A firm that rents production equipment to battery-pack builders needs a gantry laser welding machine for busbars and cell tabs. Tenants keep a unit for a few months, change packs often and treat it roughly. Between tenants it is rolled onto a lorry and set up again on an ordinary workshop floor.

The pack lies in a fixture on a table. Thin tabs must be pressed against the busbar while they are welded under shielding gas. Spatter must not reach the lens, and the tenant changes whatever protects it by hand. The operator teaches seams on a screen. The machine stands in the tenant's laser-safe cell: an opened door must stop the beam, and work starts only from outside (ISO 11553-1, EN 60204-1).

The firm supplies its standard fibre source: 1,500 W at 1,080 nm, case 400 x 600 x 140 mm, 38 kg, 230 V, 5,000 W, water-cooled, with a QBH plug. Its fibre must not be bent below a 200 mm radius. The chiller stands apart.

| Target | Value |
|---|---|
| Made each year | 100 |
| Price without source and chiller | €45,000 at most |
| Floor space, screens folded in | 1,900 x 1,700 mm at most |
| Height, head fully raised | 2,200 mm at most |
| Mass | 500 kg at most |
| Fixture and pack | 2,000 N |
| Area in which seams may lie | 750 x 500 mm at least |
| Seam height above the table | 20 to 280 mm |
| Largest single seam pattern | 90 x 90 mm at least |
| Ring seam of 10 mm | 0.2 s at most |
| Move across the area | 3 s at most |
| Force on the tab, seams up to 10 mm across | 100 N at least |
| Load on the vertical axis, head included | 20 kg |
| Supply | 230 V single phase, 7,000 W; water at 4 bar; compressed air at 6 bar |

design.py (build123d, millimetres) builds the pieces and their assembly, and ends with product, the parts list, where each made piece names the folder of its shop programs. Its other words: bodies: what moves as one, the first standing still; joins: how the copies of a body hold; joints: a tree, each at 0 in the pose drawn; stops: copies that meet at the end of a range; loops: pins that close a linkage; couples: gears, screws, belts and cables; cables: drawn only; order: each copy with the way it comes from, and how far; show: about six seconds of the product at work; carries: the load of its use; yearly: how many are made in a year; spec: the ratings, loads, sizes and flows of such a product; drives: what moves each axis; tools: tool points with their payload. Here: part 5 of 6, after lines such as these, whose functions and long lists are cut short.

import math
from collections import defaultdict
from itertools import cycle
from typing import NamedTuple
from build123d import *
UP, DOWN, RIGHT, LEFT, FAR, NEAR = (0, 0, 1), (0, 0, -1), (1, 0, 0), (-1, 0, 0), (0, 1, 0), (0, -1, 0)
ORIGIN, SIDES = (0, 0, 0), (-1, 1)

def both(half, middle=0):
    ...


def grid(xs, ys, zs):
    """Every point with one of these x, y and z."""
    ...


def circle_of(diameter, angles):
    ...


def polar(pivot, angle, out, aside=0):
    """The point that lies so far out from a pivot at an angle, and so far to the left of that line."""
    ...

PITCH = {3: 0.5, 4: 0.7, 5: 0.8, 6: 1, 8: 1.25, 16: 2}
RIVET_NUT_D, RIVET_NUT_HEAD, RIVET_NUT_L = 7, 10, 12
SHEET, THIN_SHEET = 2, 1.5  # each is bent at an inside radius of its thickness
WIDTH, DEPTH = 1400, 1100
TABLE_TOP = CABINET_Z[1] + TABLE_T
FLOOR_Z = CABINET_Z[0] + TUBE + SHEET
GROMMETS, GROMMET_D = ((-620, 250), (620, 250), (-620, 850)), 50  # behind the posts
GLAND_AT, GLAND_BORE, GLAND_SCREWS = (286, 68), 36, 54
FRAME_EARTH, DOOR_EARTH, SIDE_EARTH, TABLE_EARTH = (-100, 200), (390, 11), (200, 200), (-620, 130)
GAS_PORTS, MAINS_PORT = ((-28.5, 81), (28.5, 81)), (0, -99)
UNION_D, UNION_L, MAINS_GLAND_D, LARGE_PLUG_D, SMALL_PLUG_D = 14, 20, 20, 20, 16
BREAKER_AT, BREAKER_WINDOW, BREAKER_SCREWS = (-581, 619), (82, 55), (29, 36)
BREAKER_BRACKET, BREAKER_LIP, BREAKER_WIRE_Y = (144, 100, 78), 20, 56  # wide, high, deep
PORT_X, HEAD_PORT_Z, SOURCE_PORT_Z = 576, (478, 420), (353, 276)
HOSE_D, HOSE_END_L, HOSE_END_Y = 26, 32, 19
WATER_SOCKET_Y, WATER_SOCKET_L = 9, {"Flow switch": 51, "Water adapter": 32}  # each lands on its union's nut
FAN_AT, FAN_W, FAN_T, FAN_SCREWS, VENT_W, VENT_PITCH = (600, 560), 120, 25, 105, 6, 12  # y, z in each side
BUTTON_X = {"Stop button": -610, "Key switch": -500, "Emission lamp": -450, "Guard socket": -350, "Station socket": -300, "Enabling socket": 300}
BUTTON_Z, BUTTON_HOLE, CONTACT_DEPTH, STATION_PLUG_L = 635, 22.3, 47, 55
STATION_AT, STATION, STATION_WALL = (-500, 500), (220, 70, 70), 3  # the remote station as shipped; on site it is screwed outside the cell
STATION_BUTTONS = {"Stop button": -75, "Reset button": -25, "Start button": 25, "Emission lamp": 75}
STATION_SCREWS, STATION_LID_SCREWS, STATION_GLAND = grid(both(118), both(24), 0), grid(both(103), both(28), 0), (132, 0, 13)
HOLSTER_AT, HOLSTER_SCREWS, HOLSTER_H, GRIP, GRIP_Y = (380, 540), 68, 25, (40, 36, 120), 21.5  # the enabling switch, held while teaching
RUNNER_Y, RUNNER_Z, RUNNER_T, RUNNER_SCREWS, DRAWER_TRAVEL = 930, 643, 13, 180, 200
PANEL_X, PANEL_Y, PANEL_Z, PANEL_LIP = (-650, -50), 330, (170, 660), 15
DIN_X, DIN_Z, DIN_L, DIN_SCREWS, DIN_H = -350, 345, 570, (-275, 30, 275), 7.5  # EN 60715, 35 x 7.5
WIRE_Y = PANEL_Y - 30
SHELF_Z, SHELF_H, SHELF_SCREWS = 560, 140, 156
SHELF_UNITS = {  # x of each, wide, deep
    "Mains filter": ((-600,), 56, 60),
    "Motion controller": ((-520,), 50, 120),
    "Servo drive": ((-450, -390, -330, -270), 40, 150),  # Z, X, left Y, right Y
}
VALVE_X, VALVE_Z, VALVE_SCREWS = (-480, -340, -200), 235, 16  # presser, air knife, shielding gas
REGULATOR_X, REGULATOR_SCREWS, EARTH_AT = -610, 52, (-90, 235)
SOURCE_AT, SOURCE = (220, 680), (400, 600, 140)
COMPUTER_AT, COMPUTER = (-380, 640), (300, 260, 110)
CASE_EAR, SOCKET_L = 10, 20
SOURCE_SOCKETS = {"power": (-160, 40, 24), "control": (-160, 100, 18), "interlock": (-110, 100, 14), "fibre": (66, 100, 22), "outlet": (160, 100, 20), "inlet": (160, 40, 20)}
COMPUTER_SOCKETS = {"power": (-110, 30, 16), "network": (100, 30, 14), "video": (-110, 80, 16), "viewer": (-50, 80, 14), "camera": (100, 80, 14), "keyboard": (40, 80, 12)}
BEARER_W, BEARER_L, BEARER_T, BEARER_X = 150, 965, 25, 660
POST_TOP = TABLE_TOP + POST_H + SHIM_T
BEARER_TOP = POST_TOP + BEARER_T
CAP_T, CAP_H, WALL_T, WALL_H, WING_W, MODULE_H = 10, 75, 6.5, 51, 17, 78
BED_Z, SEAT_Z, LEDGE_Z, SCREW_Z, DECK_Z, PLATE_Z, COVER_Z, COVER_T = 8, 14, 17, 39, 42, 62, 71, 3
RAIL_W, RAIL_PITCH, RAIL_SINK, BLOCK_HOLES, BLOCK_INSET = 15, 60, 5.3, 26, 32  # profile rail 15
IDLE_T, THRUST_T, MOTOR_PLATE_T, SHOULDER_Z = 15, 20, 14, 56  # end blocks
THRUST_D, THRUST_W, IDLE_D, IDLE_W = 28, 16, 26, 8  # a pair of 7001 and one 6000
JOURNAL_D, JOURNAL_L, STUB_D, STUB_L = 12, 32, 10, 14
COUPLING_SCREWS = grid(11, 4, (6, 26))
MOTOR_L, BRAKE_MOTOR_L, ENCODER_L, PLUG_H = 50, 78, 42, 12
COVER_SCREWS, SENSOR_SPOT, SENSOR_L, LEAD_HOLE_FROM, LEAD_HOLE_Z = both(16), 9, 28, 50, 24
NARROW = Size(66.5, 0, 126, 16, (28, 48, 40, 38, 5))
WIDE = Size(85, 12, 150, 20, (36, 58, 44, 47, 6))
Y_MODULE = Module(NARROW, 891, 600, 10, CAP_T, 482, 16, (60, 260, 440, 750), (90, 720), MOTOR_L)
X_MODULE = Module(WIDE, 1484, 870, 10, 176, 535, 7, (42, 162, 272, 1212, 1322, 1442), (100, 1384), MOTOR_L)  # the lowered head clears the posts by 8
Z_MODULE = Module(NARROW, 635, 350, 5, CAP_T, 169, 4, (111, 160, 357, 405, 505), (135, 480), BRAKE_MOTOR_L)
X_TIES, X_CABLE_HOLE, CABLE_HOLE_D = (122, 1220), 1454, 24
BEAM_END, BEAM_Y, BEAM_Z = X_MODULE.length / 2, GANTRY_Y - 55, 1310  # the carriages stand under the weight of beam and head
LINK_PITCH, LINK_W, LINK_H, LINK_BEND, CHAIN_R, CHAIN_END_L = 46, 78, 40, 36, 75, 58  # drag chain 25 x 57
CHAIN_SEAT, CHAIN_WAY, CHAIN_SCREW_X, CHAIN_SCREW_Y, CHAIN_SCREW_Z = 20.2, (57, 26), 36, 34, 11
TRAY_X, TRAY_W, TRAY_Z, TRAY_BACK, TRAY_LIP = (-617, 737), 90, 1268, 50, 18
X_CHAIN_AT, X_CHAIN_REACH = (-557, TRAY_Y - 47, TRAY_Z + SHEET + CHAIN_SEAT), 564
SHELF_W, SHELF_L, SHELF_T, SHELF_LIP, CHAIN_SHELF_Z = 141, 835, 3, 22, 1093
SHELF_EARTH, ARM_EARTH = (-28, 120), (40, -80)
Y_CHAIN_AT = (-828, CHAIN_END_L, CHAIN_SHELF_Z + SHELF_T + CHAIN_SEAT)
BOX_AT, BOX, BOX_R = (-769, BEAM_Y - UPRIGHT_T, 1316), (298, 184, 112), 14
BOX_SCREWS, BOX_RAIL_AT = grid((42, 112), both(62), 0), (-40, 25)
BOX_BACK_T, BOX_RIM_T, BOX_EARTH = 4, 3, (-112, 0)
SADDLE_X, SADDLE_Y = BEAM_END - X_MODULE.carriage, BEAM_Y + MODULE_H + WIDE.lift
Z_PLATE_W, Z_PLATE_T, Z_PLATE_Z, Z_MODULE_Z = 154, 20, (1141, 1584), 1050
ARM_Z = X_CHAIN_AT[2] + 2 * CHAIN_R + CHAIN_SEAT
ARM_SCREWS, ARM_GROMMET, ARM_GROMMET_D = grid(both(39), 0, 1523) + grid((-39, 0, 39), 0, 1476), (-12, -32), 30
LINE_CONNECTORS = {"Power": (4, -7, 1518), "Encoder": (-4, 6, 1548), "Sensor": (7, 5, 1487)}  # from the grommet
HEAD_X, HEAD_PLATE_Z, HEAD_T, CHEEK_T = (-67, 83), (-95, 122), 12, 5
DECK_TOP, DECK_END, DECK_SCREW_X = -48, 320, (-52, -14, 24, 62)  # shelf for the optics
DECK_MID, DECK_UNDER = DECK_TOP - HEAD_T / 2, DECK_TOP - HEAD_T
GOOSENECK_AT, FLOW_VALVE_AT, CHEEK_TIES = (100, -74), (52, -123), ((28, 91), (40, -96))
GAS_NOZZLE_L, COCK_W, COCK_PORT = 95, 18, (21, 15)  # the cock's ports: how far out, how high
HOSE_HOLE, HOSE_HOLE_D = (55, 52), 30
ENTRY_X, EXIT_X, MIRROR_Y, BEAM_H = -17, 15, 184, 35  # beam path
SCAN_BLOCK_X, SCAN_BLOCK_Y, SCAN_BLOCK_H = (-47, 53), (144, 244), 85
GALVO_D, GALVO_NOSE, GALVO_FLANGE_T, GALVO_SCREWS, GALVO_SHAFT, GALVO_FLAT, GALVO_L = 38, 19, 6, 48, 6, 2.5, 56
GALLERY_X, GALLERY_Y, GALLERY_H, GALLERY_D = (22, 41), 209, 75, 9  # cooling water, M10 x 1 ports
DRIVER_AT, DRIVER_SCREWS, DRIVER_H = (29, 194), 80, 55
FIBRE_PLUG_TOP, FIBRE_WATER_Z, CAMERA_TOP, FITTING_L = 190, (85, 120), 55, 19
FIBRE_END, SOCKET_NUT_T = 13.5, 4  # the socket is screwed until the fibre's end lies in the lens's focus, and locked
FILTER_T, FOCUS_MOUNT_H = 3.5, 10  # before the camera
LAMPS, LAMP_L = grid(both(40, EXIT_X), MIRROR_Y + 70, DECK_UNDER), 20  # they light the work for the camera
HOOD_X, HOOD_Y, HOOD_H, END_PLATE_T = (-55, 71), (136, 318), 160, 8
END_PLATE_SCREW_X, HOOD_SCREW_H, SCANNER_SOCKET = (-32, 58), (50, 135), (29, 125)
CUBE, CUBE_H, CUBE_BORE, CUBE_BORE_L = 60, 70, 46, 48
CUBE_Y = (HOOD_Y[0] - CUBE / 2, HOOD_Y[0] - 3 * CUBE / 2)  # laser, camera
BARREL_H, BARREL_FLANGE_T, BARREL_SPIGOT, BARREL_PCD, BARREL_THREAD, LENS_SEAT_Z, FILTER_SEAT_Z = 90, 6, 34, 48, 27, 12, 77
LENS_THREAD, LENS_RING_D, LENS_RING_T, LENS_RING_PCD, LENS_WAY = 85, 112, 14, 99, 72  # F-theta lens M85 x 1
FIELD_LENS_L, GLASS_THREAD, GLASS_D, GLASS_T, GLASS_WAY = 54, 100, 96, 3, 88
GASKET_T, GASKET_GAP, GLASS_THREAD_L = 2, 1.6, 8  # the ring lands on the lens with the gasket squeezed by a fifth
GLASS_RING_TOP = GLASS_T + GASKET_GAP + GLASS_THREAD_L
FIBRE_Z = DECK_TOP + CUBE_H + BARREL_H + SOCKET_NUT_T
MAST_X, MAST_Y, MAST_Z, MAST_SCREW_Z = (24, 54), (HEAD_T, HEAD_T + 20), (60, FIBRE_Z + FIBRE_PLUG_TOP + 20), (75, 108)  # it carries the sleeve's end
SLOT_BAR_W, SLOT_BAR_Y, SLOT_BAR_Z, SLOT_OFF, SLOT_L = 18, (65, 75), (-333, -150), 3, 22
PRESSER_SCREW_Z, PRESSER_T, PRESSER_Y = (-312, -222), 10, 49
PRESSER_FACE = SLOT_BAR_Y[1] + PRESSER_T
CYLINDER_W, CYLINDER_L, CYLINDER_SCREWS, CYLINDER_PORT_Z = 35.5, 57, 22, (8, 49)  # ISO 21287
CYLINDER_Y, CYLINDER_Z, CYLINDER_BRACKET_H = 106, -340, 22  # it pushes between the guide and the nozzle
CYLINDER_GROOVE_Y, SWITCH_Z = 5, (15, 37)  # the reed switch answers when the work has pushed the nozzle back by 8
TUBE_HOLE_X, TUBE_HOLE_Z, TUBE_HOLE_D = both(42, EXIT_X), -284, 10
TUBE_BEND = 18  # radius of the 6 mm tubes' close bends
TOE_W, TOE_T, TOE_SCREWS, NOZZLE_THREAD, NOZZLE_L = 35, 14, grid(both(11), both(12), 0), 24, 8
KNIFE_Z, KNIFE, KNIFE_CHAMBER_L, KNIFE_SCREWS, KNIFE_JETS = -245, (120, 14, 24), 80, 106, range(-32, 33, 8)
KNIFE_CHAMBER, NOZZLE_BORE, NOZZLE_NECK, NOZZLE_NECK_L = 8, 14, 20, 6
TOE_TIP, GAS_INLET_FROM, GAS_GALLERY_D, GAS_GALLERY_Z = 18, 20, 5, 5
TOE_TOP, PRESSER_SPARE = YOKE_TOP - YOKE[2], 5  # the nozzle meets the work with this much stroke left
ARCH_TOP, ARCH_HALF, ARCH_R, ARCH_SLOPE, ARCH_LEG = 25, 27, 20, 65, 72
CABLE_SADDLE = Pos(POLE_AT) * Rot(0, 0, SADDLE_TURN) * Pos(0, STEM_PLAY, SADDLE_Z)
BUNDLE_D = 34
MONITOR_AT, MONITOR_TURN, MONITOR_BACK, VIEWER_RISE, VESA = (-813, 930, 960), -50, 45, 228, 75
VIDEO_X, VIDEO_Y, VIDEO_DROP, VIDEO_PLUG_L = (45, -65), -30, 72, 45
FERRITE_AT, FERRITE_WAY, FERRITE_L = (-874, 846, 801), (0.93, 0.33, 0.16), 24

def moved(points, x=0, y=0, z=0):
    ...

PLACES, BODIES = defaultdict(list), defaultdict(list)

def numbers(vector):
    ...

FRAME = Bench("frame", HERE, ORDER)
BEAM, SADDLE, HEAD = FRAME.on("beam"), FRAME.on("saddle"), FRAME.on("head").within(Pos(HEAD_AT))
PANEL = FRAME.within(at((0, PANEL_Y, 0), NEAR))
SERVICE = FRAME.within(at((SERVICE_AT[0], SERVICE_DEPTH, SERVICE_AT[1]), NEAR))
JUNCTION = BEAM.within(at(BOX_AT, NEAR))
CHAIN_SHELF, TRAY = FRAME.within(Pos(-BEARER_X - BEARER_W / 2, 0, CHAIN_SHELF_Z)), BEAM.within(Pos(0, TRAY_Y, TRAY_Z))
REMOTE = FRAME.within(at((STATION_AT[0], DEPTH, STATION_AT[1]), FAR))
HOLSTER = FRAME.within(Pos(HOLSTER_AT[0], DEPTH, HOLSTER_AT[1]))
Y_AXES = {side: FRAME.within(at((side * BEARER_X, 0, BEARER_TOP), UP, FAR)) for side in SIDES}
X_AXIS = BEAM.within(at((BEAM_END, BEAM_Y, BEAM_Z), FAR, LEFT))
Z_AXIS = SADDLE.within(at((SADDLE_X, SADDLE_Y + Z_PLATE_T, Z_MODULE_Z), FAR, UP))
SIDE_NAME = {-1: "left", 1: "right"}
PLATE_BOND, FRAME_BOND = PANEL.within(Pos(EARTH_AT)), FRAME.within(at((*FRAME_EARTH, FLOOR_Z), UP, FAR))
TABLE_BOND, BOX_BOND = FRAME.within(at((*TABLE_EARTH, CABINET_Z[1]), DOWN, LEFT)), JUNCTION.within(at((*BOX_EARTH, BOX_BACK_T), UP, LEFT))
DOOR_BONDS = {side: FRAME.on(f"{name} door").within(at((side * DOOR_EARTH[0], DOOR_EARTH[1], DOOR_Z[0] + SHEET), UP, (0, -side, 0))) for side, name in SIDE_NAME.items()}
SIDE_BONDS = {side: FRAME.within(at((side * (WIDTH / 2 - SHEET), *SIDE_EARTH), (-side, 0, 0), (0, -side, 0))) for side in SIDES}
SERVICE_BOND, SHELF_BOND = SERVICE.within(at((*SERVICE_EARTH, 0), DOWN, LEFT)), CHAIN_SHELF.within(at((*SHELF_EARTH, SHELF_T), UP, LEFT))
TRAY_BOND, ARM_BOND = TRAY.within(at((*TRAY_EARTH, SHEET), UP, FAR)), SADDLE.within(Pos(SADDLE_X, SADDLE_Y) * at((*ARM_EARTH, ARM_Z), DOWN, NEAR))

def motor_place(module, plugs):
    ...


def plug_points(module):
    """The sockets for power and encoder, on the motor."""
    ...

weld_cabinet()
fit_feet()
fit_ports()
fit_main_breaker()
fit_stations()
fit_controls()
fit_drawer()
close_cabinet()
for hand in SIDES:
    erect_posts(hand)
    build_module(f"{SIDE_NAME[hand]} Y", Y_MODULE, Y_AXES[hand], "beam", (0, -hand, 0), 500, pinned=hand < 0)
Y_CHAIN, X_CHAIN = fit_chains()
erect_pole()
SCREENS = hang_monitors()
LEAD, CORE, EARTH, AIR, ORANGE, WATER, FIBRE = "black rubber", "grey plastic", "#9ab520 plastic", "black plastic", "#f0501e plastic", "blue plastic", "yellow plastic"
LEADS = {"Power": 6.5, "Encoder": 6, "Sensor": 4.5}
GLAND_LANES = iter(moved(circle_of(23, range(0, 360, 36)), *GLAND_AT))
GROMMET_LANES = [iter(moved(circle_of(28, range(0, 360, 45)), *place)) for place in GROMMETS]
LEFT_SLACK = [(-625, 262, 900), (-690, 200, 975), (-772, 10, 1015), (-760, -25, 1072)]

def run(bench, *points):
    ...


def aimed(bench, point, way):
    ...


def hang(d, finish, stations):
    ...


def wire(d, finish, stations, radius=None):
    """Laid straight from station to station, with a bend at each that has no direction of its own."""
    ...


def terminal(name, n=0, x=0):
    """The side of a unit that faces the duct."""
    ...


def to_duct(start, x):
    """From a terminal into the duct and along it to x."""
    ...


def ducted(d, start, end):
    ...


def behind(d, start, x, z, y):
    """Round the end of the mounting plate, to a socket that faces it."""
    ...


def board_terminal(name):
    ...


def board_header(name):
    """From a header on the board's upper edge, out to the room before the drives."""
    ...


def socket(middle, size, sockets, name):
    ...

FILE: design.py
def rising(stations, lanes):
    """On to the place under an opening in the table, and up through it."""
    (x, y, _), (_, level, z) = next(lanes), stations[-1][1]
    return stations + run(FRAME, *([(x, level, z)] if abs(level - y) > 60 else []), (x, y, z)) + aimed(FRAME, (x, y, TABLE_TOP + 15), UP)


def lug(bond, size):
    return run(bond, *grid(0, (4 * size + 1, 4 * size + 12), size / 2 + 0.2))


def wire_earth():
    def terminals(x, out, *way):
        return run(FRAME, *way) + run(PANEL, (x, 285, out), (x, DIN_Z - 30, out))

    gland, (x, y), low = SERVICE.point((*MAINS_PORT, 0)), FRAME_EARTH, FLOOR_Z + 3
    wire(5, EARTH, terminals(-600, 20, (gland.X, 45, gland.Z), (gland.X, 150, gland.Z), (-600, 230, 285)))
    wire(5, EARTH, lug(PLATE_BOND, 6) + terminals(-560, 10, (EARTH_AT[0], PANEL_Y - 4, 285)))
    wire(5, EARTH, lug(FRAME_BOND, 6) + terminals(-570, 30, (-570, y, low), (-570, y, 285)))
    wire(4, EARTH, lug(TABLE_BOND, 4) + terminals(-590, 28, (TABLE_EARTH[0], y, 690), (TABLE_EARTH[0], y, 285)))
    stations = lug(SERVICE_BOND, 4)
    wire(4, EARTH, stations + terminals(-605, 28, stations[-1][1] + Vector(0, 50, 15)), 12)
    for side in SIDES:
        back_to_the_frame = run(FRAME, (x - 60, y - 50, low)) + lug(FRAME_BOND, 6)[::-1]
        wire(4, EARTH, lug(DOOR_BONDS[side], 4) + run(FRAME, (side * 410, 50, 215), (side * 410, 110, low)) + back_to_the_frame)
        wire(4, EARTH, lug(SIDE_BONDS[side], 4) + run(FRAME, (side * 660, y - 20, 240), (side * 630, y - 50, low)) + back_to_the_frame)
    mouth = (Y_CHAIN_AT[0] - BOX_AT[0] + 15, Y_CHAIN_AT[2] + 2 * CHAIN_R - BOX_AT[2], 25)
    stations = to_box(rising(terminals(-580, 20, (-600, 240, 285))[::-1], GROMMET_LANES[0]), -15, 0)
    wire(4, LEAD, stations + run(JUNCTION, mouth, (BOX_EARTH[0], *mouth[1:])) + lug(BOX_BOND, 4)[::-1])  # sheathed, for the chain
    stations = rising(terminals(-555, 24, (-590, 230, 285))[::-1], GROMMET_LANES[0]) + run(FRAME, *moved(LEFT_SLACK, -4)) + run(CHAIN_SHELF, (SHELF_EARTH[0], -25, SHELF_T + 6))
    wire(4, LEAD, stations + lug(SHELF_BOND, 4)[::-1])
    level, out = TRAY_Z + SHEET + 2 - BOX_AT[2], BOX_AT[1] - X_CHAIN_AT[1]
    wire(4, EARTH, lug(BOX_BOND, 4) + run(JUNCTION, (BOX_EARTH[0], level, out)) + lug(TRAY_BOND, 4)[::-1], 12)
    stations, low = lug(ARM_BOND, 4)[::-1], ARM_Z - CHAIN_SEAT - 6
    turn = run(SADDLE, *grid(SADDLE_X + ARM_GROMMET[0], (X_CHAIN_AT[1] - 15, stations[0][1].Y), low))
    wire(4, LEAD, lug(BOX_BOND, 4) + run(JUNCTION, (BOX_EARTH[0], X_CHAIN_AT[2] + 6 - BOX_AT[2], out + 15)) + along(X_CHAIN, -15, 6) + turn + stations, 12)

def wire_cabinet():
    gland, terminals, breaker_y = SERVICE.point((*MAINS_PORT, 0)), "Terminal row", SHEET + BREAKER_WIRE_Y
    hang(13, LEAD, run(FRAME, (-837, 60, 7), (-746, -40, 52), (-672, -100, 113), (-627, -105, 176), (-592, -70, 230)) + aimed(SERVICE, (*MAINS_PORT, 28), DOWN) + aimed(SERVICE, (*MAINS_PORT, -25), DOWN))
    wire(10, LEAD, run(FRAME, (gland.X, 45, gland.Z), (gland.X, 100, gland.Z), (gland.X, breaker_y, 500), (gland.X, breaker_y, BREAKER_AT[1] - 41)))
    wire(10, LEAD, run(FRAME, (-590, breaker_y, BREAKER_AT[1] + 41), (-590, breaker_y, 705), (-590, 150, 705), (-588, WIRE_Y, 705), (-588, WIRE_Y, SHELF_Z + SHELF_H / 2)))
    for out in (12, 22):
        wire(5, LEAD, run(PANEL, (*terminal("Mains filter"), out), (*terminal(terminals, x=-20), out)))
    for start, end in (
        (terminal(terminals, x=-10), terminal("Drive breaker", x=-10)),
        (terminal(terminals), terminal("Laser breaker")),
        (terminal(terminals, x=10), terminal("Control breaker", x=-10)),
        (terminal("Control breaker", x=10), terminal("Logic supply", x=-20)),
        (terminal("Control breaker", x=10), terminal("Scanner supply", x=-20)),
        (terminal("Control breaker", x=10), terminal("Servo drive", 2)),
        (terminal("Drive breaker", x=10), terminal("Contactor", 0, -10)),
        (terminal("Contactor", 0, 10), terminal("Contactor", 1, -10)),
        (terminal("Contactor", 1, 10), terminal("Servo drive", 0, -10)),
        *[(terminal("Servo drive", n, 10), terminal("Servo drive", n + 1, -10)) for n in range(3)],
    ):
        ducted(6, start, end)
    x, y, z = socket(COMPUTER_AT, COMPUTER, COMPUTER_SOCKETS, "power")
    behind(7, terminal("Control breaker"), x, z, y)
    (x, y, z), breaker_x = socket(SOURCE_AT, SOURCE, SOURCE_SOCKETS, "power"), terminal("Laser breaker")[0]
    wire(12, LEAD, run(PANEL, (breaker_x, DIN_Z - 41, 45), (breaker_x, z, 45)) + run(FRAME, (x, PANEL_Y - 45, z), (x, y, z)))
    height = HEAD_PORT_Z[0] + 12
    wire(4, LEAD, run(PANEL, *to_duct(terminal("Motion controller"), 0)) + run(FRAME, (PORT_X, WIRE_Y, height + 50), (PORT_X, 35, height + 50), (PORT_X, 35, height)))
    for name, d, start in (("control", 7, terminal("Motion controller", x=20)), ("interlock", 5, terminal("Safety relay", x=10))):
        points, (x, y, z) = run(PANEL, *to_duct(start, PANEL_X[1])), socket(SOURCE_AT, SOURCE, SOURCE_SOCKETS, name)
        wire(d, LEAD, points + run(FRAME, (x, y - 110, z), (x, y, z)), 3 * d)
    for start, end in (
        (terminal("Logic supply", x=20), terminal("Safety relay")),
        (terminal("Logic supply", x=10), terminal("Motion controller", x=-20)),
        *[(terminal("Safety relay", x=-10), terminal("Contactor", n)) for n in range(2)],
        (terminal("Safety relay", x=20), terminal("Servo drive", 1)),
        (terminal("Safety relay", x=-20), terminal("Motion controller", x=20)),
        (board_terminal("supply"), terminal("Logic supply")),
        (board_terminal("stop"), terminal("Safety relay", x=10)),
        (board_terminal("brake"), terminal("Servo drive")),
        (board_terminal("laser"), terminal("Safety relay", x=-10)),
    ):
        ducted(5, start, end)
    x, y, z = socket(COMPUTER_AT, COMPUTER, COMPUTER_SOCKETS, "network")
    behind(6, terminal("Motion controller", x=10), x, z, y)
    for unit, names in (("Safety relay", ("Stop button", "Key switch", "Guard socket", "Station socket")), ("Motion controller", ("Emission lamp", "Station socket"))):
        for name in names:
            behind(5, terminal(unit), BUTTON_X[name], BUTTON_Z, DEPTH - CONTACT_DEPTH)
    bus = [(SHELF_UNITS[name][0][n], SHELF_Z, SHELF_UNITS[name][2] + 10) for name, count in (("Motion controller", 1), ("Servo drive", 4)) for n in range(count)]
    for a, b in zip(moved(bus, y=6), moved(bus[1:], y=-6)):
        wire(5, CORE, run(PANEL, a, (*a[:2], 190), (*b[:2], 190), b))
    points = board_header("control")
    wire(6, CORE, points + run(FRAME, (bus[0][0], points[-1][1].Y, SHELF_Z + 40)) + run(PANEL, (bus[0][0], SHELF_Z + 40, bus[0][2])))
    for name, x in zip(("presser", "knife", "gas"), VALVE_X):
        points = to_duct(board_terminal(name), -80)
        wire(4, LEAD, run(PANEL, *points, (-80, VALVE_Z + 45, 20), (x + 50, VALVE_Z + 45, 20), (x + 50, VALVE_Z + 11, 14)), 12)
    for side, name in SIDE_NAME.items():
        points, x = board_header(f"{name} fan"), side * (WIDTH / 2 - 20)
        wire(3, LEAD, points + run(FRAME, (x, points[-1][1].Y, FAN_AT[1]), (x, FAN_AT[0] - 60, FAN_AT[1])))
    for start in (terminal("Scanner supply", x=20), terminal("Motion controller", x=-10)):
        wire(6, LEAD, rising(run(PANEL, *to_duct(start, 0)), GLAND_LANES), 18)
    x, y, z = socket(COMPUTER_AT, COMPUTER, COMPUTER_SOCKETS, "keyboard")
    wire(3, LEAD, run(FRAME, (x, y, z), (x, y - 40, z), (x, y - 40, 400), (0, 740, 400)) + run(FRAME.on("drawer"), (0, 770, RUNNER_Z + 28), (0, 860, RUNNER_Z + 28), (0, 900, RUNNER_Z - 12), (0, 935, RUNNER_Z - 12)))


def wire_station():
    (mouth, _, z), x, y = STATION_GLAND, BUTTON_X["Station socket"] - STATION_AT[0], STATION_AT[1] - BUTTON_Z
    inside = (STATION[0] / 2 - 10, 0, z)
    slack = run(REMOTE, (x, y + 60, 105), (x, y / 4, 60))
    hang(8, LEAD, aimed(REMOTE, (x, y, STATION_PLUG_L), UP) + slack + aimed(REMOTE, (mouth + 5, 0, z), LEFT) + aimed(REMOTE, inside, LEFT))
    for button in STATION_BUTTONS.values():
        wire(3, CORE, run(REMOTE, inside, (button, 0, z), (button, 0, STATION[2] + SHEET - CONTACT_DEPTH)), 9)


def wire_enabling_switch():
    x = BUTTON_X["Enabling socket"]
    behind(5, terminal("Safety relay"), x, BUTTON_Z, DEPTH - CONTACT_DEPTH)
    slack = run(FRAME, (x, 1188, 600), (x + 6, 1170, 540), (x + 40, 1140, 480))
    hang(5, LEAD, aimed(FRAME, (x, DEPTH + STATION_PLUG_L, BUTTON_Z), FAR) + slack + aimed(HOLSTER, (0, GRIP_Y, -20), UP) + aimed(HOLSTER, (0, GRIP_Y, STATION_WALL), UP))


def pipe_cabinet():
    air, gas = (SERVICE.point((*port, -18)) for port in GAS_PORTS)
    wire(6, AIR, run(FRAME, air, (air.X, 110, air.Z), (-675, 200, VALVE_Z)) + run(PANEL, (-675, VALVE_Z, 20), (REGULATOR_X - 20, VALVE_Z, 20)))
    wire(6, AIR, run(PANEL, (REGULATOR_X + 20, VALVE_Z, 20), (-545, VALVE_Z, 20), (-545, 182, 20), (VALVE_X[0] - 18, 182, 9), (VALVE_X[0] - 18, VALVE_Z - 14, 9)))
    wire(6, AIR, run(PANEL, (VALVE_X[0] + 18, VALVE_Z - 14, 9), (VALVE_X[0] + 18, 182, 9), (VALVE_X[1] - 18, 182, 9), (VALVE_X[1] - 18, VALVE_Z - 14, 9)))
    wire(6, AIR, run(FRAME, gas, (gas.X, 110, gas.Z)) + run(PANEL, (VALVE_X[2] - 18, 182, 90), (VALVE_X[2] - 18, 182, 9), (VALVE_X[2] - 18, VALVE_Z - 14, 9)))
    for x in (VALVE_X[0] + 18, *[x - 18 for x in VALVE_X]):
        wire(6, AIR, rising(run(PANEL, (x, VALVE_Z + 14, 9), (x, 282, 9), (x, 282, 50 - x / 4)), GLAND_LANES), 19)
    for length, z in zip(WATER_SOCKET_L.values(), HEAD_PORT_Z):
        wire(8, WATER, rising(run(FRAME, *moved(grid(PORT_X, (length, length + 50), z), y=WATER_SOCKET_Y)), GLAND_LANES))
    for name, height in zip(("outlet", "inlet"), SOURCE_PORT_Z):
        x, y, z = socket(SOURCE_AT, SOURCE, SOURCE_SOCKETS, name)
        wire(HOSE_D, WATER, run(FRAME, (PORT_X, HOSE_END_Y + HOSE_END_L, height), (PORT_X, 160, height), (x, 240, z), (x, y + SOCKET_L - HOSE_END_L, z)))
    x, y, z = socket(SOURCE_AT, SOURCE, SOURCE_SOCKETS, "fibre")
    wire(8, FIBRE, run(FRAME, (x, y, z), (*GLAND_AT, z), (*GLAND_AT, TABLE_TOP + 15)), 200)


def from_drive(n, kind, grommet):
    x, z = SHELF_UNITS["Servo drive"][0][n], SHELF_Z + (40 if kind == "Encoder" else -40)
    out, beside = 195 + 8 * n, PANEL_X[0] - 12
    round_the_plate = [(beside, z, out), (beside, z, PANEL_Y - GROMMETS[2][1] + 30)] if GROMMETS[grommet][1] > PANEL_Y else []
    return rising(run(PANEL, (x, z, 160), (x, z, out), *round_the_plate), GROMMET_LANES[grommet])


def along(chain, y, z):
    return [station for link in chain for station in aimed(link, (LINK_PITCH / 2, y, z), RIGHT)]


def to_box(stations, y, z):
    """From the left grommet into the Y chain, and through it to the back of the junction box."""
    slack = run(FRAME, *moved([(-622, 250, 900), (-684, 195, 985), (-745, 80, 995), (-784, -15, 1023), (-824, -60, 1112)], -y / 2, 0, z + y / 3))
    return stations + slack + aimed(Y_CHAIN[0].on("frame"), (-CHAIN_END_L, y, z), RIGHT) + along(Y_CHAIN, y, z)


def past_sensors(site, module):
    """Along the bed of a module; each sensor's own lead branches off."""
    y, z = module.size.sensor - 8.5, BED_Z + module.size.lift + 3
    for x in module.sensors:
        way = -1 if x == module.sensors[-1] else 1
        end = x + way * SENSOR_L / 2
        hang(2.5, LEAD, aimed(site, (end + 20 * way, y, z), (-way, 0, 0)) + aimed(site, (end, module.size.sensor, z), (-way, 0, 0)))
    return run(site, (module.thrust + 25, y, z), (module.sensors[0] + SENSOR_L / 2 + 20, y, z))


def through_wall(side):
    """Into a Y module from its outer side."""
    site, x = Y_AXES[side], Y_MODULE.thrust + LEAD_HOLE_FROM
    return aimed(site, (x, -side * (NARROW.half + 1), LEAD_HOLE_Z), (0, side, 0)) + run(site, (x, -side * 35, LEAD_HOLE_Z), (x, side * 2, BED_Z + 3)) + past_sensors(site, Y_MODULE)


def wire_axes():
    mouth = (Y_CHAIN_AT[0] - BOX_AT[0], Y_CHAIN_AT[2] + 2 * CHAIN_R - BOX_AT[2])
    hole, tray = (BEAM_END - X_CABLE_HOLE - BOX_AT[0], BEAM_Z - BOX_AT[2]), (X_CHAIN_AT[2] - BOX_AT[2], BOX_AT[1] - X_CHAIN_AT[1])
    tied, beyond = POST_TOP - 16, Y_MODULE.motor + 150
    x_motor, z_motor = X_AXIS.within(motor_place(X_MODULE, FAR)), Z_AXIS.within(motor_place(Z_MODULE, DOWN))

    def up_the_saddle(kind, lane):
        x, y, _ = Vector(SADDLE_X, SADDLE_Y) + Vector(ARM_GROMMET) + Vector(LINE_CONNECTORS[kind])
        low = ARM_Z - CHAIN_SEAT - 6
        return along(X_CHAIN, lane, 6) + run(SADDLE, (x, X_CHAIN_AT[1] + lane, low), (x, y, low), (x, y, Z_PLATE_Z[1] + 20))

    for (kind, d), lane, x_plug, y_plug, z_plug in zip(LEADS.items(), (-5, 5), *map(plug_points, (X_MODULE, Y_MODULE, Z_MODULE))):
        x_plug, y_plug, z_plug = moved([x_plug, y_plug, z_plug], PLUG_H / 2)
        box = run(JUNCTION, (mouth[0] - lane, mouth[1] + 6, 85), (hole[0] + lane, hole[1] + 2, 85))
        wire(d, LEAD, to_box(from_drive(1, kind, 0), lane, -6) + box + run(X_AXIS, (X_CABLE_HOLE - lane, 2, 36)) + run(x_motor, (*x_plug[:2], X_MODULE.motor - X_CABLE_HOLE - 1), moved([x_plug], z=-9)[0]))
        box = run(JUNCTION, (mouth[0] - lane, mouth[1] - 6, tray[1] - lane), (100, tray[0] + 6, tray[1] - lane))
        wire(d, LEAD, to_box(from_drive(0, kind, 0), lane, 6) + box + up_the_saddle(kind, lane) + run(z_motor, (60, z_plug[1], -45), moved([z_plug], z=9)[0]))
        left, right = (Y_AXES[side].within(motor_place(Y_MODULE, (0, -side, 0))) for side in SIDES)
        tail = [(*y_plug[:2], Y_MODULE.motor - beyond), moved([y_plug], z=-9)[0]]
        wire(d, LEAD, from_drive(2, kind, 2) + run(FRAME, (-620 + lane, 850, tied), (-620 + lane, beyond, tied)) + run(left, *tail))
        wire(d, LEAD, from_drive(3, kind, 1) + run(FRAME, (620, 250 + lane, 860), (691 + lane / 2, 250, 992), (724 + lane * 0.7, 260, tied), (724 + lane * 0.7, beyond, tied)) + run(right, *tail))
    d, (u, v) = LEADS["Sensor"], BOX_RAIL_AT
    wire(7, LEAD, to_box(rising(board_header("beam sensors"), GROMMET_LANES[0]), 15, 0) + run(JUNCTION, (mouth[0] - 15, mouth[1], 28), (u - 20, v - 30, 28)))
    top, entry, slot = Z_MODULE.length + 9, Z_MODULE.motor - MOTOR_PLATE_T - 8, NARROW.half - WALL_T - 6
    over_the_cap = run(Z_AXIS, (top + 8, -3, -45), (top, slot, -10), (top, slot, MODULE_H + 6), (entry, slot, MODULE_H + 6), (entry, slot, 28), (entry - 10, 28, BED_Z + 6))
    wire(d, LEAD, run(JUNCTION, (u + 20, v - 30, tray[1] - 15), (u + 20, tray[0], tray[1] - 15)) + up_the_saddle("Sensor", 15) + over_the_cap + past_sensors(Z_AXIS, Z_MODULE), 3.5 * d)
    bed = BED_Z + WIDE.lift + 3
    inside = run(X_AXIS, (X_CABLE_HOLE, -6, 42), (X_CABLE_HOLE - 20, -38, 42), (X_MODULE.motor + 40, -38, bed), (X_MODULE.motor - 30, -38, bed)) + past_sensors(X_AXIS, X_MODULE)
    wire(d, LEAD, run(JUNCTION, (u + 20, v + 30, 20), (u + 20, 80, 20), (hole[0], hole[1] - 6, 60)) + inside)
    edge, height, port = BEARER_X + BEARER_W / 2 - 3, BEARER_TOP + LEAD_HOLE_Z, Y_MODULE.thrust + LEAD_HOLE_FROM
    slack = run(FRAME, *LEFT_SLACK, (-edge, -25, BEARER_TOP + 4), (-edge, port - 90, BEARER_TOP + 4), (-edge - 20, port, height))
    wire(d, LEAD, rising(board_header("left sensors"), GROMMET_LANES[0]) + slack + through_wall(-1))
    slack = run(FRAME, (625, 262, 860), (691, 262, 992), (714, 275, tied), (714, port - 80, tied), (edge + 20, port, tied), (edge + 20, port, height))
    wire(d, LEAD, rising(board_header("right sensors"), GROMMET_LANES[1]) + slack + through_wall(1))


def wire_monitors():
    x, y, z = socket(COMPUTER_AT, COMPUTER, COMPUTER_SOCKETS, "camera")
    wire(5, LEAD, rising(run(FRAME, (x, y, z), (x, y - 70, z), (-20, y - 70, z), (-20, 150, z)), GLAND_LANES))
    points = to_duct(terminal("Logic supply", x=-10), PANEL_X[0] - 12)
    wire(5, LEAD, rising(run(PANEL, *points, (*points[-1][:2], PANEL_Y - GROMMETS[2][1] + 30)), GROMMET_LANES[2]), 15)
    for name in ("video", "viewer"):
        x, y, z = socket(COMPUTER_AT, COMPUTER, COMPUTER_SOCKETS, name)
        wire(6, LEAD, rising(run(FRAME, (x, y, z), (x, y - 50, z), (x, y - 50, z - x / 4)), GROMMET_LANES[2]))
    knot = (-883, 840, 797)
    hang(13, LEAD, aimed(FRAME, (*GROMMETS[2], TABLE_TOP), UP) + run(FRAME, (-625, 790, 850), (-668, 738, 890), (-741, 730, 912), (-805, 720, 929), (-880, 740, 910), (-930, 770, 854), (-914, 810, 810), knot))
    screen, video = (aimed(SCREENS, (x, VIDEO_Y, -VIDEO_DROP - VIDEO_PLUG_L), UP) for x in VIDEO_X)
    ferrite = [station for reach in (0, FERRITE_L) for station in aimed(FRAME, Vector(FERRITE_AT) + Vector(FERRITE_WAY) * reach, FERRITE_WAY)]
    hang(5, LEAD, run(FRAME, knot) + ferrite + run(FRAME, (-825, 865, 813)) + screen)
    hang(4, LEAD, run(FRAME, knot, (-864, 855, 785), (-870, 875, 766), (-887, 905, 780), (-884, 940, 810)) + video)
    hang(4, LEAD, run(FRAME, knot, (-868, 865, 825)) + aimed(SCREENS, (0, VIDEO_Y, -VIDEO_DROP), UP))
    hang(5, LEAD, run(FRAME, knot, (-893, 875, 830)) + run(SCREENS, (-45, -75, -40), (-60, -60, 100)) + aimed(SCREENS, (-55, VIDEO_Y, VIEWER_RISE - 55), UP))


def hang_sleeve():
    """A gland holds each end; between them it lies on the pole's saddle and slides over the Z module's cap."""
    saddle, crown = FRAME.within(CABLE_SADDLE), ARCH_TOP + SHEET + BUNDLE_D / 2 + 1
    rise = aimed(FRAME, (*GLAND_AT, TABLE_TOP + 5), UP) + aimed(FRAME, (*GLAND_AT, TABLE_TOP + 28), UP) + run(FRAME, (318, 30, 850), (367, -50, 925), (358, -130, 999), (331, -210, 1108), (320, -255, 1231), (326, -280, 1352))
    over = run(saddle, (-84, 0, -62), (-66, 0, 3)) + aimed(saddle, (0, 0, crown + 4), RIGHT) + run(saddle, (66, 0, 3), (88, 0, -70))
    loop = run(FRAME, (488, -160, 1301), (467, -100, 1160), (431, -40, 1024), (355, 30, 912), (246, 120, 808)) + run(BEAM, (99, 170, 764))
    climb = run(SADDLE, (-33, 220, 819), (-106, 280, 931), (-150, 345, 1092), (-178, 380, 1265), (-196, 395, 1420), (-191, 430, 1538), (-164, 510, 1643), (-134, 605, 1718))
    end = aimed(SADDLE, (-124, 700, 1770), (0.2, 0.95, 0.24)) + [station for rise_by in (34, 0) for station in aimed(HEAD, (ENTRY_X, CUBE_Y[0], MAST_Z[1] + rise_by), DOWN)]
    hang(BUNDLE_D, "#15171c rubber", rise + over + loop + climb + end)


def from_sleeve(angle, *points):
    """From one lane of the sleeve's mouth, aside and down."""
    lane = polar((ENTRY_X, CUBE_Y[0]), angle, 12)
    return run(HEAD, (*lane, MAST_Z[1]), (*lane, MAST_Z[1] - 15), (*points[0][:2], max(MAST_Z[1] - 85, points[0][2] + 40)), *points)


def bent_left(end, sweep):
    """An even bend of so many degrees, which comes from above and reaches its end heading left."""
    centre = HEAD.within(Pos(end) * Pos(0, 0, TUBE_BEND))
    return [station for angle in range(-sweep, 1, 45) for station in aimed(centre.within(Rot(0, angle, 0)), (0, 0, -TUBE_BEND), LEFT)]


def wire_head():
    wire(8, FIBRE, run(HEAD, *grid(ENTRY_X, CUBE_Y[0], (MAST_Z[1], FIBRE_Z + FIBRE_PLUG_TOP))))
    wire(5, LEAD, from_sleeve(180, (ENTRY_X, CUBE_Y[1], DECK_TOP + CUBE_H + BARREL_H + FOCUS_MOUNT_H + CAMERA_TOP)))
    x, z, (near, far) = SCANNER_SOCKET[0], DECK_TOP + SCANNER_SOCKET[1], both(32, DRIVER_AT[1])
    wire(8, LEAD, from_sleeve(216, (x, 55, z), (x, HOOD_Y[0] - 40, z)))
    wire(6, CORE, run(HEAD, (x, HOOD_Y[0] + END_PLATE_T, z), (x - 8, near, z)))
    wire(4, CORE, run(HEAD, (x - 10, far, z), (x - 10, far + 29, z), (ENTRY_X, far + 29, z), (ENTRY_X, MIRROR_Y + GALVO_D / 2, z)))
    wire(4, CORE, run(HEAD, (x + 10, far, z), (x + 10, far + 59, z), (EXIT_X, far + 59, DECK_TOP + BEAM_H + GALVO_D / 2)))
    for (*lamp, _), board in zip(LAMPS, both(10, x)):
        for core in both(1):  # plus and minus
            wire(1.5, CORE, run(HEAD, *moved([(*lamp, DECK_TOP - 2), (*lamp, z - 20), (board, far + 12, z - 20), (board, far, z - 20)], core)), 9)
    plug_out, plug_in = ([(ENTRY_X + reach, CUBE_Y[0], FIBRE_Z + z) for reach in (FITTING_L, 50)] for z in FIBRE_WATER_Z)
    block_in, block_out = (grid(x, (85, SCAN_BLOCK_Y[0] - FITTING_L), DECK_TOP + GALLERY_H) for x in GALLERY_X)
    wire(8, WATER, from_sleeve(108, *plug_in[::-1]), 26)
    wire(8, WATER, run(HEAD, *plug_out, *block_in), 26)
    wire(8, WATER, from_sleeve(36, *block_out))


def pipe_head():
    gas, signal, knife, lift, press = moved(circle_of(16, (252, 180, 108, 324, 36)), *HOSE_HOLE, DECK_UNDER - 8)
    (out, high), (y, z) = COCK_PORT, GOOSENECK_AT
    x = HEAD_X[0] + high
    wire(6, AIR, from_sleeve(252, gas) + bent_left((gas[0] - TUBE_BEND, gas[1], -100), 90) + run(HEAD, (x, 40, z), (x, y - out, z)), 20)
    inlet = aimed(HEAD.on("presser"), (EXIT_X, MIRROR_Y - GAS_INLET_FROM, TOE_TOP + FITTING_L), DOWN)
    hang(6, AIR, aimed(HEAD, (x, y, z - out), DOWN) + aimed(HEAD, (x, y + 8, KNIFE_Z), DOWN) + run(HEAD, (-22, 138, -305)) + inlet)
    switch = (EXIT_X - CYLINDER_W / 2 - 2, CYLINDER_Y + CYLINDER_GROOVE_Y, CYLINDER_Z + SWITCH_Z[1] - 3)
    wire(3, LEAD, from_sleeve(288, signal, (*signal[:2], -110), (x - 7, 90, -150), (x - 7, switch[1], KNIFE_Z), (x - 7, *switch[1:]), switch))
    wire(6, AIR, from_sleeve(324, knife, (*knife[:2], -120), (EXIT_X, 18, KNIFE_Z), (EXIT_X, SLOT_BAR_Y[1] - FITTING_L, KNIFE_Z)))
    left, right = (aimed(HEAD, (hole + 4 * side, PRESSER_Y - 4, TUBE_HOLE_Z), FAR) + [station for y in (SLOT_BAR_Y[1] - 2, PRESSER_FACE + 3) for station in aimed(HEAD, (hole, y, TUBE_HOLE_Z), FAR)] for hole, side in zip(TUBE_HOLE_X, SIDES))
    rod_end, cap_end = ((EXIT_X + CYLINDER_W / 2 + 6, CYLINDER_Y, CYLINDER_Z + z) for z in CYLINDER_PORT_Z)
    valve = (HEAD_X[1] - 8, FLOW_VALVE_AT[0])
    wire(6, ORANGE, from_sleeve(72, press, (*valve, DECK_UNDER - 24), (*valve, FLOW_VALVE_AT[1] + 20)))
    outlet = aimed(HEAD, (*valve, FLOW_VALVE_AT[1] - 20), DOWN) + run(HEAD, (71, 36, -200), (64, 20, -255), (44, 16, -289), (14, 16, -299), (-19, 22, -290))
    hang(6, ORANGE, outlet + left + run(HEAD, (-12, 108, -277)) + bent_left(cap_end, 180))
    drop = from_sleeve(0, lift, (*lift[:2], -120), (58, 24, -230)) + aimed(HEAD, (59, 25, -263), DOWN)
    wire(6, AIR, drop + right + aimed(HEAD, (TUBE_HOLE_X[1], 100, -289), (0, 0.7, -0.7)) + bent_left(rod_end, 90))


wire_cabinet()
wire_station()
pipe_cabinet()
wire_axes()
wire_earth()
wire_monitors()
wire_enabling_switch()
hang_sleeve()
wire_head()
pipe_head()


# ---------------------------------------------------------------- The list of pieces

GREY, RED, WHITE, BRIGHT, BLACK_ALLOY = "#45433f paint", "#c62a1c paint", "#ececec paint", "aluminium", "black anodised aluminium"
S235, DC01, A6061, A6063, A5052, STAINLESS = "mild steel S235", "steel DC01", "aluminium 6061-T6", "aluminium 6063-T6", "aluminium 5052-H32", "stainless steel 304"
PIECES = {}


def made(material, finish, *names, **more):
    PIECES.update({name: {"folder": name.lower().replace(" ", "_"), "material": material, "finish": finish, **more} for name in names})


def bought(name, sold_as, material, finish, grams, threads=(), **more):
    PIECES[name] = {"bought": sold_as, "material": material, "finish": finish, "grams": round(grams, 1), **({"threads": threads} if threads else {}), **more}


def thread(male, d, pitch, points, way, length):
    return [{"male": male, "d": d, "pitch": pitch, "from": numbers(p), "to": numbers(Vector(p) + Vector(way) * length)} for p in points]


def male(d, pitch, start, end):
    return thread(True, d, pitch, [(0, 0, start)], UP, end - start)


def female(d, pitch, start, end):
    return thread(False, d, pitch, [(0, 0, start)], UP, end - start)


def taps(size, points, way, depth):
    return thread(False, size, PITCH[size], points, way, depth)


made(S235, GREY, "Frame leg", "Long rail", "Door rail", "Cross rail", "Side rail", "Panel strut", "Table bar", "Door sill", "Mullion", "Pivot bush", "Foot plate", "Middle foot plate")
made(DC01, GREY, "Cabinet floor", "Rear skin", "Front skin", "Side panel", "Service recess", "Drawer hanger", "Roof pan", "Middle roof pan")
made(DC01, RED, "Left door", "Right door", "Door strip", "Service panel", "Drawer tray", "Drawer front")
made("galvanised steel DX51D", "zinc steel", "Breaker bracket", "Breaker plate", "Mounting plate")
made(STAINLESS, "stainless steel", "Water nipple", "Water flange", "Post shim")
made("hardened shaft steel", "steel", "Guide rod")
made("FR4", "green plastic", "Interface board")
made(A6061, BRIGHT, "Table", "Left bearer", "Right bearer", "Pole arm", "Swing lug", "Swing bar", "Swing link")
made(A6063, BRIGHT, "Post", "Large bracket", "Small bracket", "Y base", "X base", "Z base", "Y cover", "X cover", "Z cover", "Narrow carriage", "Wide carriage")
made(A6061, BRIGHT, *[f"{kind} {block}" for kind in ("Narrow", "Wide") for block in ("idle block", "thrust block", "motor plate")])
made("steel C45", "blackened steel", "Bearing retainer", "Bearing spacer")
made("PA12", "#3a3c40 plastic", "Narrow end cap", "Wide end cap", "Motor cap")
made(A6061, WHITE, "Spacer plate", "Beam foot", "Left beam foot", "Left upright", "Right upright", "Z plate")
made(DC01, WHITE, "Chain tray", "Chain bracket", "Bracket gusset", "Box inner wall", "Box outer wall", "Box lid")
made(S235, WHITE, "Chain shelf", "Box back", "Box rim")
made(A6061, BRIGHT, "Head plate", "Head shelf", "Head cheek", "Slotted bar", "Presser plate", "Air knife", "Guide block", "Cylinder bracket", "Presser yoke")
made(A6061, BRIGHT, "Scanner entry plate", "Scanner front plate", "Mirror clip", "Sleeve mast", "Sleeve arm")
made(A5052, BRIGHT, "Scanner hood", "Scanner side")
made(A6061, BLACK_ALLOY, "Scanner block", "Mirror cube", "Mirror lid", "Lens barrel")
made(A6061, BLACK_ALLOY, "Lens ring", threads=female(LENS_THREAD, 1, 0, LENS_RING_T))
made(A6061, BLACK_ALLOY, "Glass ring", threads=female(GLASS_THREAD, 1, GLASS_RING_TOP, GLASS_T))
made("silicone", "black rubber", "Glass gasket")
made(A6061, BRIGHT, "Presser foot", threads=thread(False, NOZZLE_THREAD, 1.5, [(0, MIRROR_Y - PRESSER_Y, 0)], UP, TOE_T))
made("copper", "copper", "Presser nozzle", threads=male(NOZZLE_THREAD, 1.5, NOZZLE_NECK_L, TOE_T))
made(S235, GREY, "Pole foot", "Pole tube", "Saddle stem")
made(DC01, GREY, "Saddle strip", "Saddle cheek")
made(S235, "black paint", "Monitor plate", "Monitor clevis")

STANDARDS = {"Cap screw": "ISO4762", "Button screw": "ISO7380", "Countersunk screw": "ISO10642", "Hexagon bolt": "ISO4017", "Set screw": "ISO4026", "Nut": "ISO4032", "Thin nut": "ISO4035", "Stop nut": "ISO7040", "Nylon washer": "NYLON", "Clinch nut": "CLINCH"}
for piece in PLACES:
    family, _, thread_size = piece.rpartition(" ")
    if family in STANDARDS:
        PIECES[piece] = {"bought": f"{STANDARDS[family]} {thread_size}", **({} if family in ("Nylon washer", "Clinch nut") else {"finish": "stainless steel"})}
for piece, standard in (("Dowel", "ISO2338 5x12"), ("Standoff", "STANDOFF M3x8"), ("Earth stud M4", "STUD M4x10"), ("Earth stud M6", "STUD M6x16"), ("Idle bearing inner", "BEARING 6000"), ("Idle bearing outer", "BEARING 6000")):
    PIECES[piece] = {"bought": standard}

bought("Screw with washer M8x20", "socket cap screw M8 x 20 with captive washer, ISO 10644", STAINLESS, "stainless steel", 15, male(8, 1.25, 0, -18.4))
bought("Screw with washer M5x20", "socket cap screw M5 x 20 with captive washer, ISO 10644", STAINLESS, "stainless steel", 5, male(5, 0.8, 0, -19))
bought("Pivot screw", "stainless socket shoulder screw, shoulder 6 by 10, thread M5", STAINLESS, "stainless steel", 6, male(5, 0.8, 0, -9.5))
bought("Rivet nut", "countersunk rivet nut M5 for walls of 1.5 to 4", S235, "zinc steel", 1.9, female(5, 0.8, -RIVET_NUT_L / 2, -RIVET_NUT_L))
bought("Weld nut", "plain steel hexagon nut M6 for welding, 6 high", S235, GREY, 2.7, female(6, 1, 0, 6))
bought("Slot nut", "slot nut M8 with sprung ball, for slot 10", S235, "zinc steel", 17.7, female(8, 1.25, 1.8, -7.5))
bought("Earth lug M6", "ring lug M6 for a 6 mm2 earth wire", "copper", "yellow plastic", 2.5)
bought("Earth lug M4", "ring lug M4 for a 4 mm2 earth wire", "copper", "yellow plastic", 1.2)
bought("Hose end", "water hose 19 x 26", "rubber EPDM", WATER, 9)
bought("Hose clip", "worm-drive hose clip 20 to 32, band 9", STAINLESS, "stainless steel", 13)
bought("Flow switch", "in-line flow switch, closes at 0.5 l/min, 24 V, flat-sealing M14 x 1 to push-in 8", STAINLESS, "stainless steel", 90, female(UNION_D, 1, 0, 12))
bought("Water adapter", "female adapter, flat-sealing M14 x 1 to push-in 8", STAINLESS, "stainless steel", 35, female(UNION_D, 1, 0, 12))
bought("Water seal", "flat seal 8.5 x 13.8 x 1.5", "rubber EPDM", "black rubber", 0.2)
bought("Gland nut", "lock nut M20 x 1.5 for a cable gland", "PA6", "black plastic", 2, female(20, 1.5, 0, 6))
bought("Mains gland", "cable gland M20 x 1.5 for cords of 10 to 14 mm", "PA6", "black plastic", 10, male(20, 1.5, 0, -9))
FOOT, CASTOR, LATCH = "levelling foot M16 x 100, pad 100, 1000 kg", "heavy swivel castor 75 x 30, plate 80 x 70, 200 kg", "flush cabinet latch with swing handle and key lock, 83 x 26"
bought("Foot stem", FOOT, S235, "zinc steel", 190, male(16, 2, 50, 135))
bought("Foot base", FOOT, "zinc", "chrome", 330)
bought("Foot pad", FOOT, "TPU", "#f08a3c plastic", 78)
bought("Castor plate", CASTOR, S235, "black paint", 260)
bought("Castor fork", CASTOR, S235, "black paint", 330)
bought("Castor wheel", CASTOR, "PA6", "black plastic", 150)
bought("Latch body", LATCH, "zinc", "chrome", 90)
bought("Latch handle", LATCH, "zinc", "chrome", 20)
bought("Latch clamp", LATCH, S235, "zinc steel", 18)

bought("Latch tongue", LATCH, S235, "zinc steel", 15)
bought("Door catch", "magnetic catch 46 x 14 x 16, 40 N", "ABS", "white plastic", 14)
bought("Gas union", "reducing push-in bulkhead union, 8 mm tube outside and 6 mm inside, M14 x 1", "brass C360", "chrome", 26, male(UNION_D, 1, 0, -UNION_L))
bought("Water union", "bulkhead hose tail 12 mm, flat-sealing M14 x 1", STAINLESS, "stainless steel", 26, male(UNION_D, 1, 0, -UNION_L))
bought("Large hole plug", "hole plug 20 mm, flat head 24, panel 0.8 to 3.2", "PA6", "black plastic", 1.3)
bought("Small hole plug", "hole plug 16 mm, flat head 20, panel 0.8 to 3.2", "PA6", "black plastic", 0.9)
bought("Table grommet", "rubber grommet for a 50 mm hole, 10 mm panel", "rubber EPDM", "black rubber", 7)
bought("Sheet grommet", "cable grommet, hole 30, sheet 2", "rubber EPDM", "black rubber", 3)
bought("Sleeve gland", "flanged conduit gland for a 34 mm sleeve", "PA6", "black plastic", 26)
bought("DIN rail", "top-hat rail EN 60715, 35 x 7.5, 570 long", DC01, "zinc steel", 200)
bought("Short DIN rail", "top-hat rail EN 60715, 35 x 7.5, 100 long", DC01, "zinc steel", 35)
bought("Wire duct", "slotted wiring duct 60 x 60, 570 long", "PVC", "grey plastic", 180)
BREAKER, FAN, RUNNER = "residual-current circuit breaker and main switch, 2 poles, 230 V C40, 30 mA", "cabinet fan 120 x 120 x 25, 24 V 4 W", "ball-bearing drawer slide 35 x 300, travel 200, with hold-in detent"
bought("Main breaker", BREAKER, "PA6 V0", "white plastic", 340)
bought("Breaker lever", BREAKER, "PA6 V0", "#2a6fd0 plastic", 4)
bought("Terminal row", "row of ten rail terminals, 6 mm2, 41 A", "PA6 V0", "grey plastic", 140)
bought("Drive breaker", "circuit breaker, 2 poles, 230 V C16", "PA6 V0", "white plastic", 220)
bought("Laser breaker", "circuit breaker, 2 poles, 230 V C32", "PA6 V0", "white plastic", 220)
bought("Control breaker", "circuit breaker, 2 poles, 230 V C10", "PA6 V0", "white plastic", 220)
bought("Contactor", "contactor 3 poles 25 A, coil 24 V 5 W, mirror contact", "PA6 V0", "grey plastic", 480)
bought("Safety relay", "configurable two-channel safety relay 24 V, with inputs for stop, guard, mode, enabling and reset, and instant and delayed outputs", "PA6 V0", "yellow plastic", 190)
bought("Logic supply", "rail power supply 230 V to 24 V 10 A", A5052, BRIGHT, 900)
bought("Scanner supply", "rail power supply 230 V to +15 V and -15 V, 5 A each", A5052, BRIGHT, 750)
bought("Mains filter", "mains filter 250 V 40 A", DC01, "zinc steel", 750)
bought("Motion controller", "four-axis motion and scan controller 24 V 12 W, EtherCAT and XY2-100", DC01, "dark grey paint", 800)
bought("Servo drive", "AC servo drive 230 V 400 W, 2.8 A, 10 A peak, with separate control supply, two-channel STO and safely limited speed", "PC-ABS V0", "black plastic", 800)
bought("Presser valve", "solenoid valve 5/2, 24 V 3 W, with exhaust throttles and push-in fittings", A6061, BRIGHT, 130)
bought("Stop valve", "solenoid valve 2/2, normally closed, 24 V 3 W, with push-in fittings", A6061, BRIGHT, 120)
bought("Regulator", "air pressure regulator 0.5 to 8 bar, push-in 6", A6061, "dark grey paint", 190)
bought("Laser source", "fibre laser source 1500 W, 1080 nm, water-cooled, 230 V 5000 W", DC01, "light grey paint", 38000)
bought("Computer", "industrial computer 230 V 150 W", DC01, "black paint", 5500)
bought("Keyboard", "compact USB keyboard with touch pad", "ABS", "black plastic", 480)
bought("Fan frame", FAN, "PBT-GF30", "black plastic", 101, taps(4, grid(both(FAN_SCREWS / 2), both(FAN_SCREWS / 2), 0), UP, FAN_T))
bought("Fan guard", "finger guard 120 x 120", DC01, "zinc steel", 60)
bought("Fan rotor", FAN, "PBT-GF30", "black plastic", 70)
FAN_FILTER, ENCLOSURE = "fan filter kit 120 x 120: holder, mat G3 and clip-on cover", "push-button enclosure for four 22 mm controls, with wall lugs and cable gland"
bought("Filter holder", FAN_FILTER, "ABS", "black plastic", 18)
bought("Filter mat", FAN_FILTER, "foam", "dark grey plastic", 3)
bought("Filter cover", FAN_FILTER, "ABS", "black plastic", 25)
bought("Station box", ENCLOSURE, "PC-ABS V0", "grey plastic", 230, taps(4, moved(STATION_LID_SCREWS, z=STATION[2]), DOWN, 12))
bought("Station lid", ENCLOSURE, "PC-ABS V0", "yellow plastic", 32)
bought("Runner channel", RUNNER, DC01, "zinc steel", 170, taps(4, grid(both(RUNNER_SCREWS / 2), 0, 0), UP, 4.5))
bought("Runner slide", RUNNER, DC01, "zinc steel", 130, taps(4, grid(both(RUNNER_SCREWS / 2), 0, RUNNER_T), DOWN, 7))
for piece, control, colour in (
    ("Stop button", "mushroom emergency stop button 22 mm, latching, 2 NC", "red plastic"),
    ("Key switch", "key selector switch 22 mm, 2 positions, 1 NO and 1 NC", "chrome"),
    ("Reset button", "industrial push button 22 mm, flush, blue, 1 NO", "blue plastic"),
    ("Start button", "industrial push button 22 mm, flush, green, 1 NO", "green plastic"),
    ("Emission lamp", "industrial pilot light 22 mm, yellow, 24 V 0.5 W", "yellow plastic"),
):
    bought(piece, control, "PA6", colour, 28)
    bought(f"{piece} contacts", control, "PA6", "black plastic", 36)
GUARD, STATION_LINK = "panel connector M12, 4 poles, with thread M22 x 1.5", "panel connector M12, 12 poles, with thread M22 x 1.5, and its plug with 10 m of lead"
ENABLING = "hand-held enabling switch, 3 positions, 2 channels, with holster, 2 m of coiled lead, M12 plug and panel connector with thread M22 x 1.5"
for piece, connector in (("Guard socket", GUARD), ("Station socket", STATION_LINK), ("Enabling socket", ENABLING)):
    bought(piece, connector, "PA6", "black plastic", 14, male(22, 1.5, 0, -14))
    bought(f"{piece} contacts", connector, "PA6", "black plastic", 36, female(22, 1.5, -SHEET, -14))
bought("Station plug", STATION_LINK, "PA6", "black plastic", 14)
bought("Enabling plug", ENABLING, "PA6", "black plastic", 14)
bought("Switch holster", ENABLING, "PA6", "black plastic", 20)
bought("Enabling switch", ENABLING, "PA6", "yellow plastic", 160)

GUIDE, THRUST_PAIR, CHAIN = "profile rail and carriage 15, standard, 11.4 kN", "matched pair of sealed angular contact bearings 7001, 12 x 28 x 16", "cable drag chain 25 x 57, radius 75, end brackets with brass inserts and strain relief"
for letter, unit in (("Y", Y_MODULE), ("X", X_MODULE), ("Z", Z_MODULE)):
    ball_screw = f"ball screw and nut {unit.size.screw} x {unit.lead}, thread {unit.span} long, ends machined"
    bought(f"{letter} rail", GUIDE, "bearing steel 100Cr6", "steel", 1.45 * unit.span)
    bought(f"{letter} ball screw", ball_screw, "bearing steel 100Cr6", "steel", 0.0055 * unit.size.screw**2 * unit.span + 45, male(JOURNAL_D, 1, THRUST_W + 4, JOURNAL_L))
    bought(f"{letter} ball nut", ball_screw, "bearing steel 100Cr6", "steel", 340 if unit.size == WIDE else 241)
bought("Rail block", GUIDE, "bearing steel 100Cr6", "steel", 180, taps(4, grid(both(BLOCK_HOLES / 2), both(BLOCK_HOLES / 2), DECK_Z - SEAT_Z), DOWN, 5))
bought("Thrust bearing outer", THRUST_PAIR, "bearing steel 100Cr6", "steel", 30)
bought("Thrust bearing inner", THRUST_PAIR, "bearing steel 100Cr6", "steel", 13)
bought("Lock nut", "precision lock nut M12 x 1", "steel C45", "blackened steel", 12, female(JOURNAL_D, 1, 0, 8))
bought("Circlip", "shaft circlip DIN 471 10 x 1, groove 9.6 x 1.1", "spring steel", "blackened steel", 0.4, flexible=True)
bought("Coupling", "clamping disc coupling 32 x 32, bores 10 and 14, 4 N m", "aluminium 7075-T6", BRIGHT, 55, taps(3, moved(COUPLING_SCREWS, y=-4.6), NEAR, 9))
for piece, servo, mass in (("Motor", "AC servo motor 400 W, 60 flange, 1.27 N m, 3000 rpm, with 17-bit encoder", 750), ("Brake motor", "AC servo motor 400 W, 60 flange, 1.27 N m, 3000 rpm, with 17-bit encoder and 24 V brake", 1050)):
    bought(f"{piece} case", servo, A6061, BRIGHT, mass)
    bought(f"{piece} rotor", servo, "steel C45", "steel", 0.4 * mass)
    bought(f"{piece} encoder", servo, "PA6-GF30", "black plastic", 150)
bought("Power plug", "keyed motor plug, 6 poles, 10 A", "PA6", "black plastic", 9)
bought("Encoder plug", "keyed encoder plug, 7 poles", "PA6", "black plastic", 6)
bought("Buffer", "rubber buffer 10 x 7 with stud M4", "rubber NBR", "black rubber", 1.5, male(4, 0.7, 0, -6))
bought("Travel sensor", "flat inductive proximity sensor 28 x 12 x 7.5, 4 mm on all metals, 24 V 10 mA", "PBT-GF30", "black plastic", 8)
bought("Tie mount", "screwed cable tie mount", "PA6", "black plastic", 1.5)
bought("Power connector", "keyed line connector, 6 poles, 10 A", "PA6", "black plastic", 10)
bought("Encoder connector", "keyed line connector, 9 poles", "PA6", "white plastic", 6)
bought("Sensor connector", "keyed line connector, 6 poles", "PA6", "white plastic", 6)
bought("Chain link", CHAIN, "PA6-GF30", "black plastic", 52)
bought("Chain pin", CHAIN, "PA6-GF30", "#e9b040 plastic", 1.5)
for piece, way in (("Chain fixed end", -1), ("Chain moving end", 1)):
    inserts = taps(4, grid(way * CHAIN_SCREW_X, both(CHAIN_SCREW_Y), -CHAIN_SEAT), UP, 8) + taps(4, grid(way * CHAIN_END_L, both(CHAIN_SCREW_Y), both(CHAIN_SCREW_Z)), (-way, 0, 0), 8)
    bought(piece, CHAIN, "PA6-GF30", "black plastic", 90, inserts)

GALVO, CYLINDER, GOOSENECK = "galvanometer scanner motor for a 20 mm beam, 15 V, with position sensor", "compact air cylinder 20 x 20, double acting, rod extended by 20, with reed switch", "gooseneck gas hose 9 x 300 with flat nozzle 95 long"
QBH, FLOW = "water-cooled QBH fibre connector with its bayonet socket", "panel flow control valve, push-in 6"
bought("Galvo stator", GALVO, A6061, BLACK_ALLOY, 280)
bought("Galvo rotor", GALVO, "stainless steel 420", "steel", 16)
bought("Galvo driver", "two-axis galvanometer servo driver, +15 V and -15 V, 5 A peak, XY2-100", A6061, BRIGHT, 140)
for piece, optic, mass in (
    ("First mirror", "scan mirror 34 x 31 x 3, fused silica, coated for 1080 nm", 6),
    ("Second mirror", "scan mirror 34 x 50 x 3, fused silica, coated for 1080 nm", 10),
    ("Dichroic mirror", "dichroic mirror 38 x 40 x 4, reflects 1080 nm at 45 degrees", 14),
    ("Camera mirror", "front-surface mirror 38 x 40 x 4", 15),
    ("Blocking glass", "laser-blocking filter glass 25 x 3.5, clear to the eye, optical density 6 at 1080 nm", 4),
    ("Collimating lens", "lens 25 mm, focal length 100, fused silica", 6),
    ("Camera lens", "achromat 25 mm, focal length 100", 8),
    ("Cover glass", "cover glass 96 x 3, fused silica", 48),
):
    bought(piece, optic, "glass", "clear", mass)
bought("Lens lock ring", "lens retaining ring M27 x 1", A6061, BLACK_ALLOY, 2, male(BARREL_THREAD, 1, 0, -4))
bought("Field lens", "F-theta lens, focal length 254, working distance 275, M85 x 1", A6061, BLACK_ALLOY, 1100, male(LENS_THREAD, 1, 0, 10) + male(GLASS_THREAD, 1, GLASS_THREAD_L - FIELD_LENS_L, -FIELD_LENS_L))
bought("Fibre socket", QBH, STAINLESS, "stainless steel", 330, male(BARREL_THREAD, 1, 2, -12))
bought("Socket lock ring", "lock ring M27 x 1", A6061, BLACK_ALLOY, 5, female(BARREL_THREAD, 1, 0, -SOCKET_NUT_T))
bought("Fibre plug", QBH, STAINLESS, "stainless steel", 300)
bought("Camera", "USB video camera 5 V 2 W with M27 x 1 adapter", A6061, BLACK_ALLOY, 130, male(BARREL_THREAD, 1, 0, -8))
bought("Focus mount", "helical focusing mount M27 x 1, travel 6, with locks for focus and rotation", A6061, BLACK_ALLOY, 25, male(BARREL_THREAD, 1, 0, -5) + female(BARREL_THREAD, 1, FOCUS_MOUNT_H, 1))
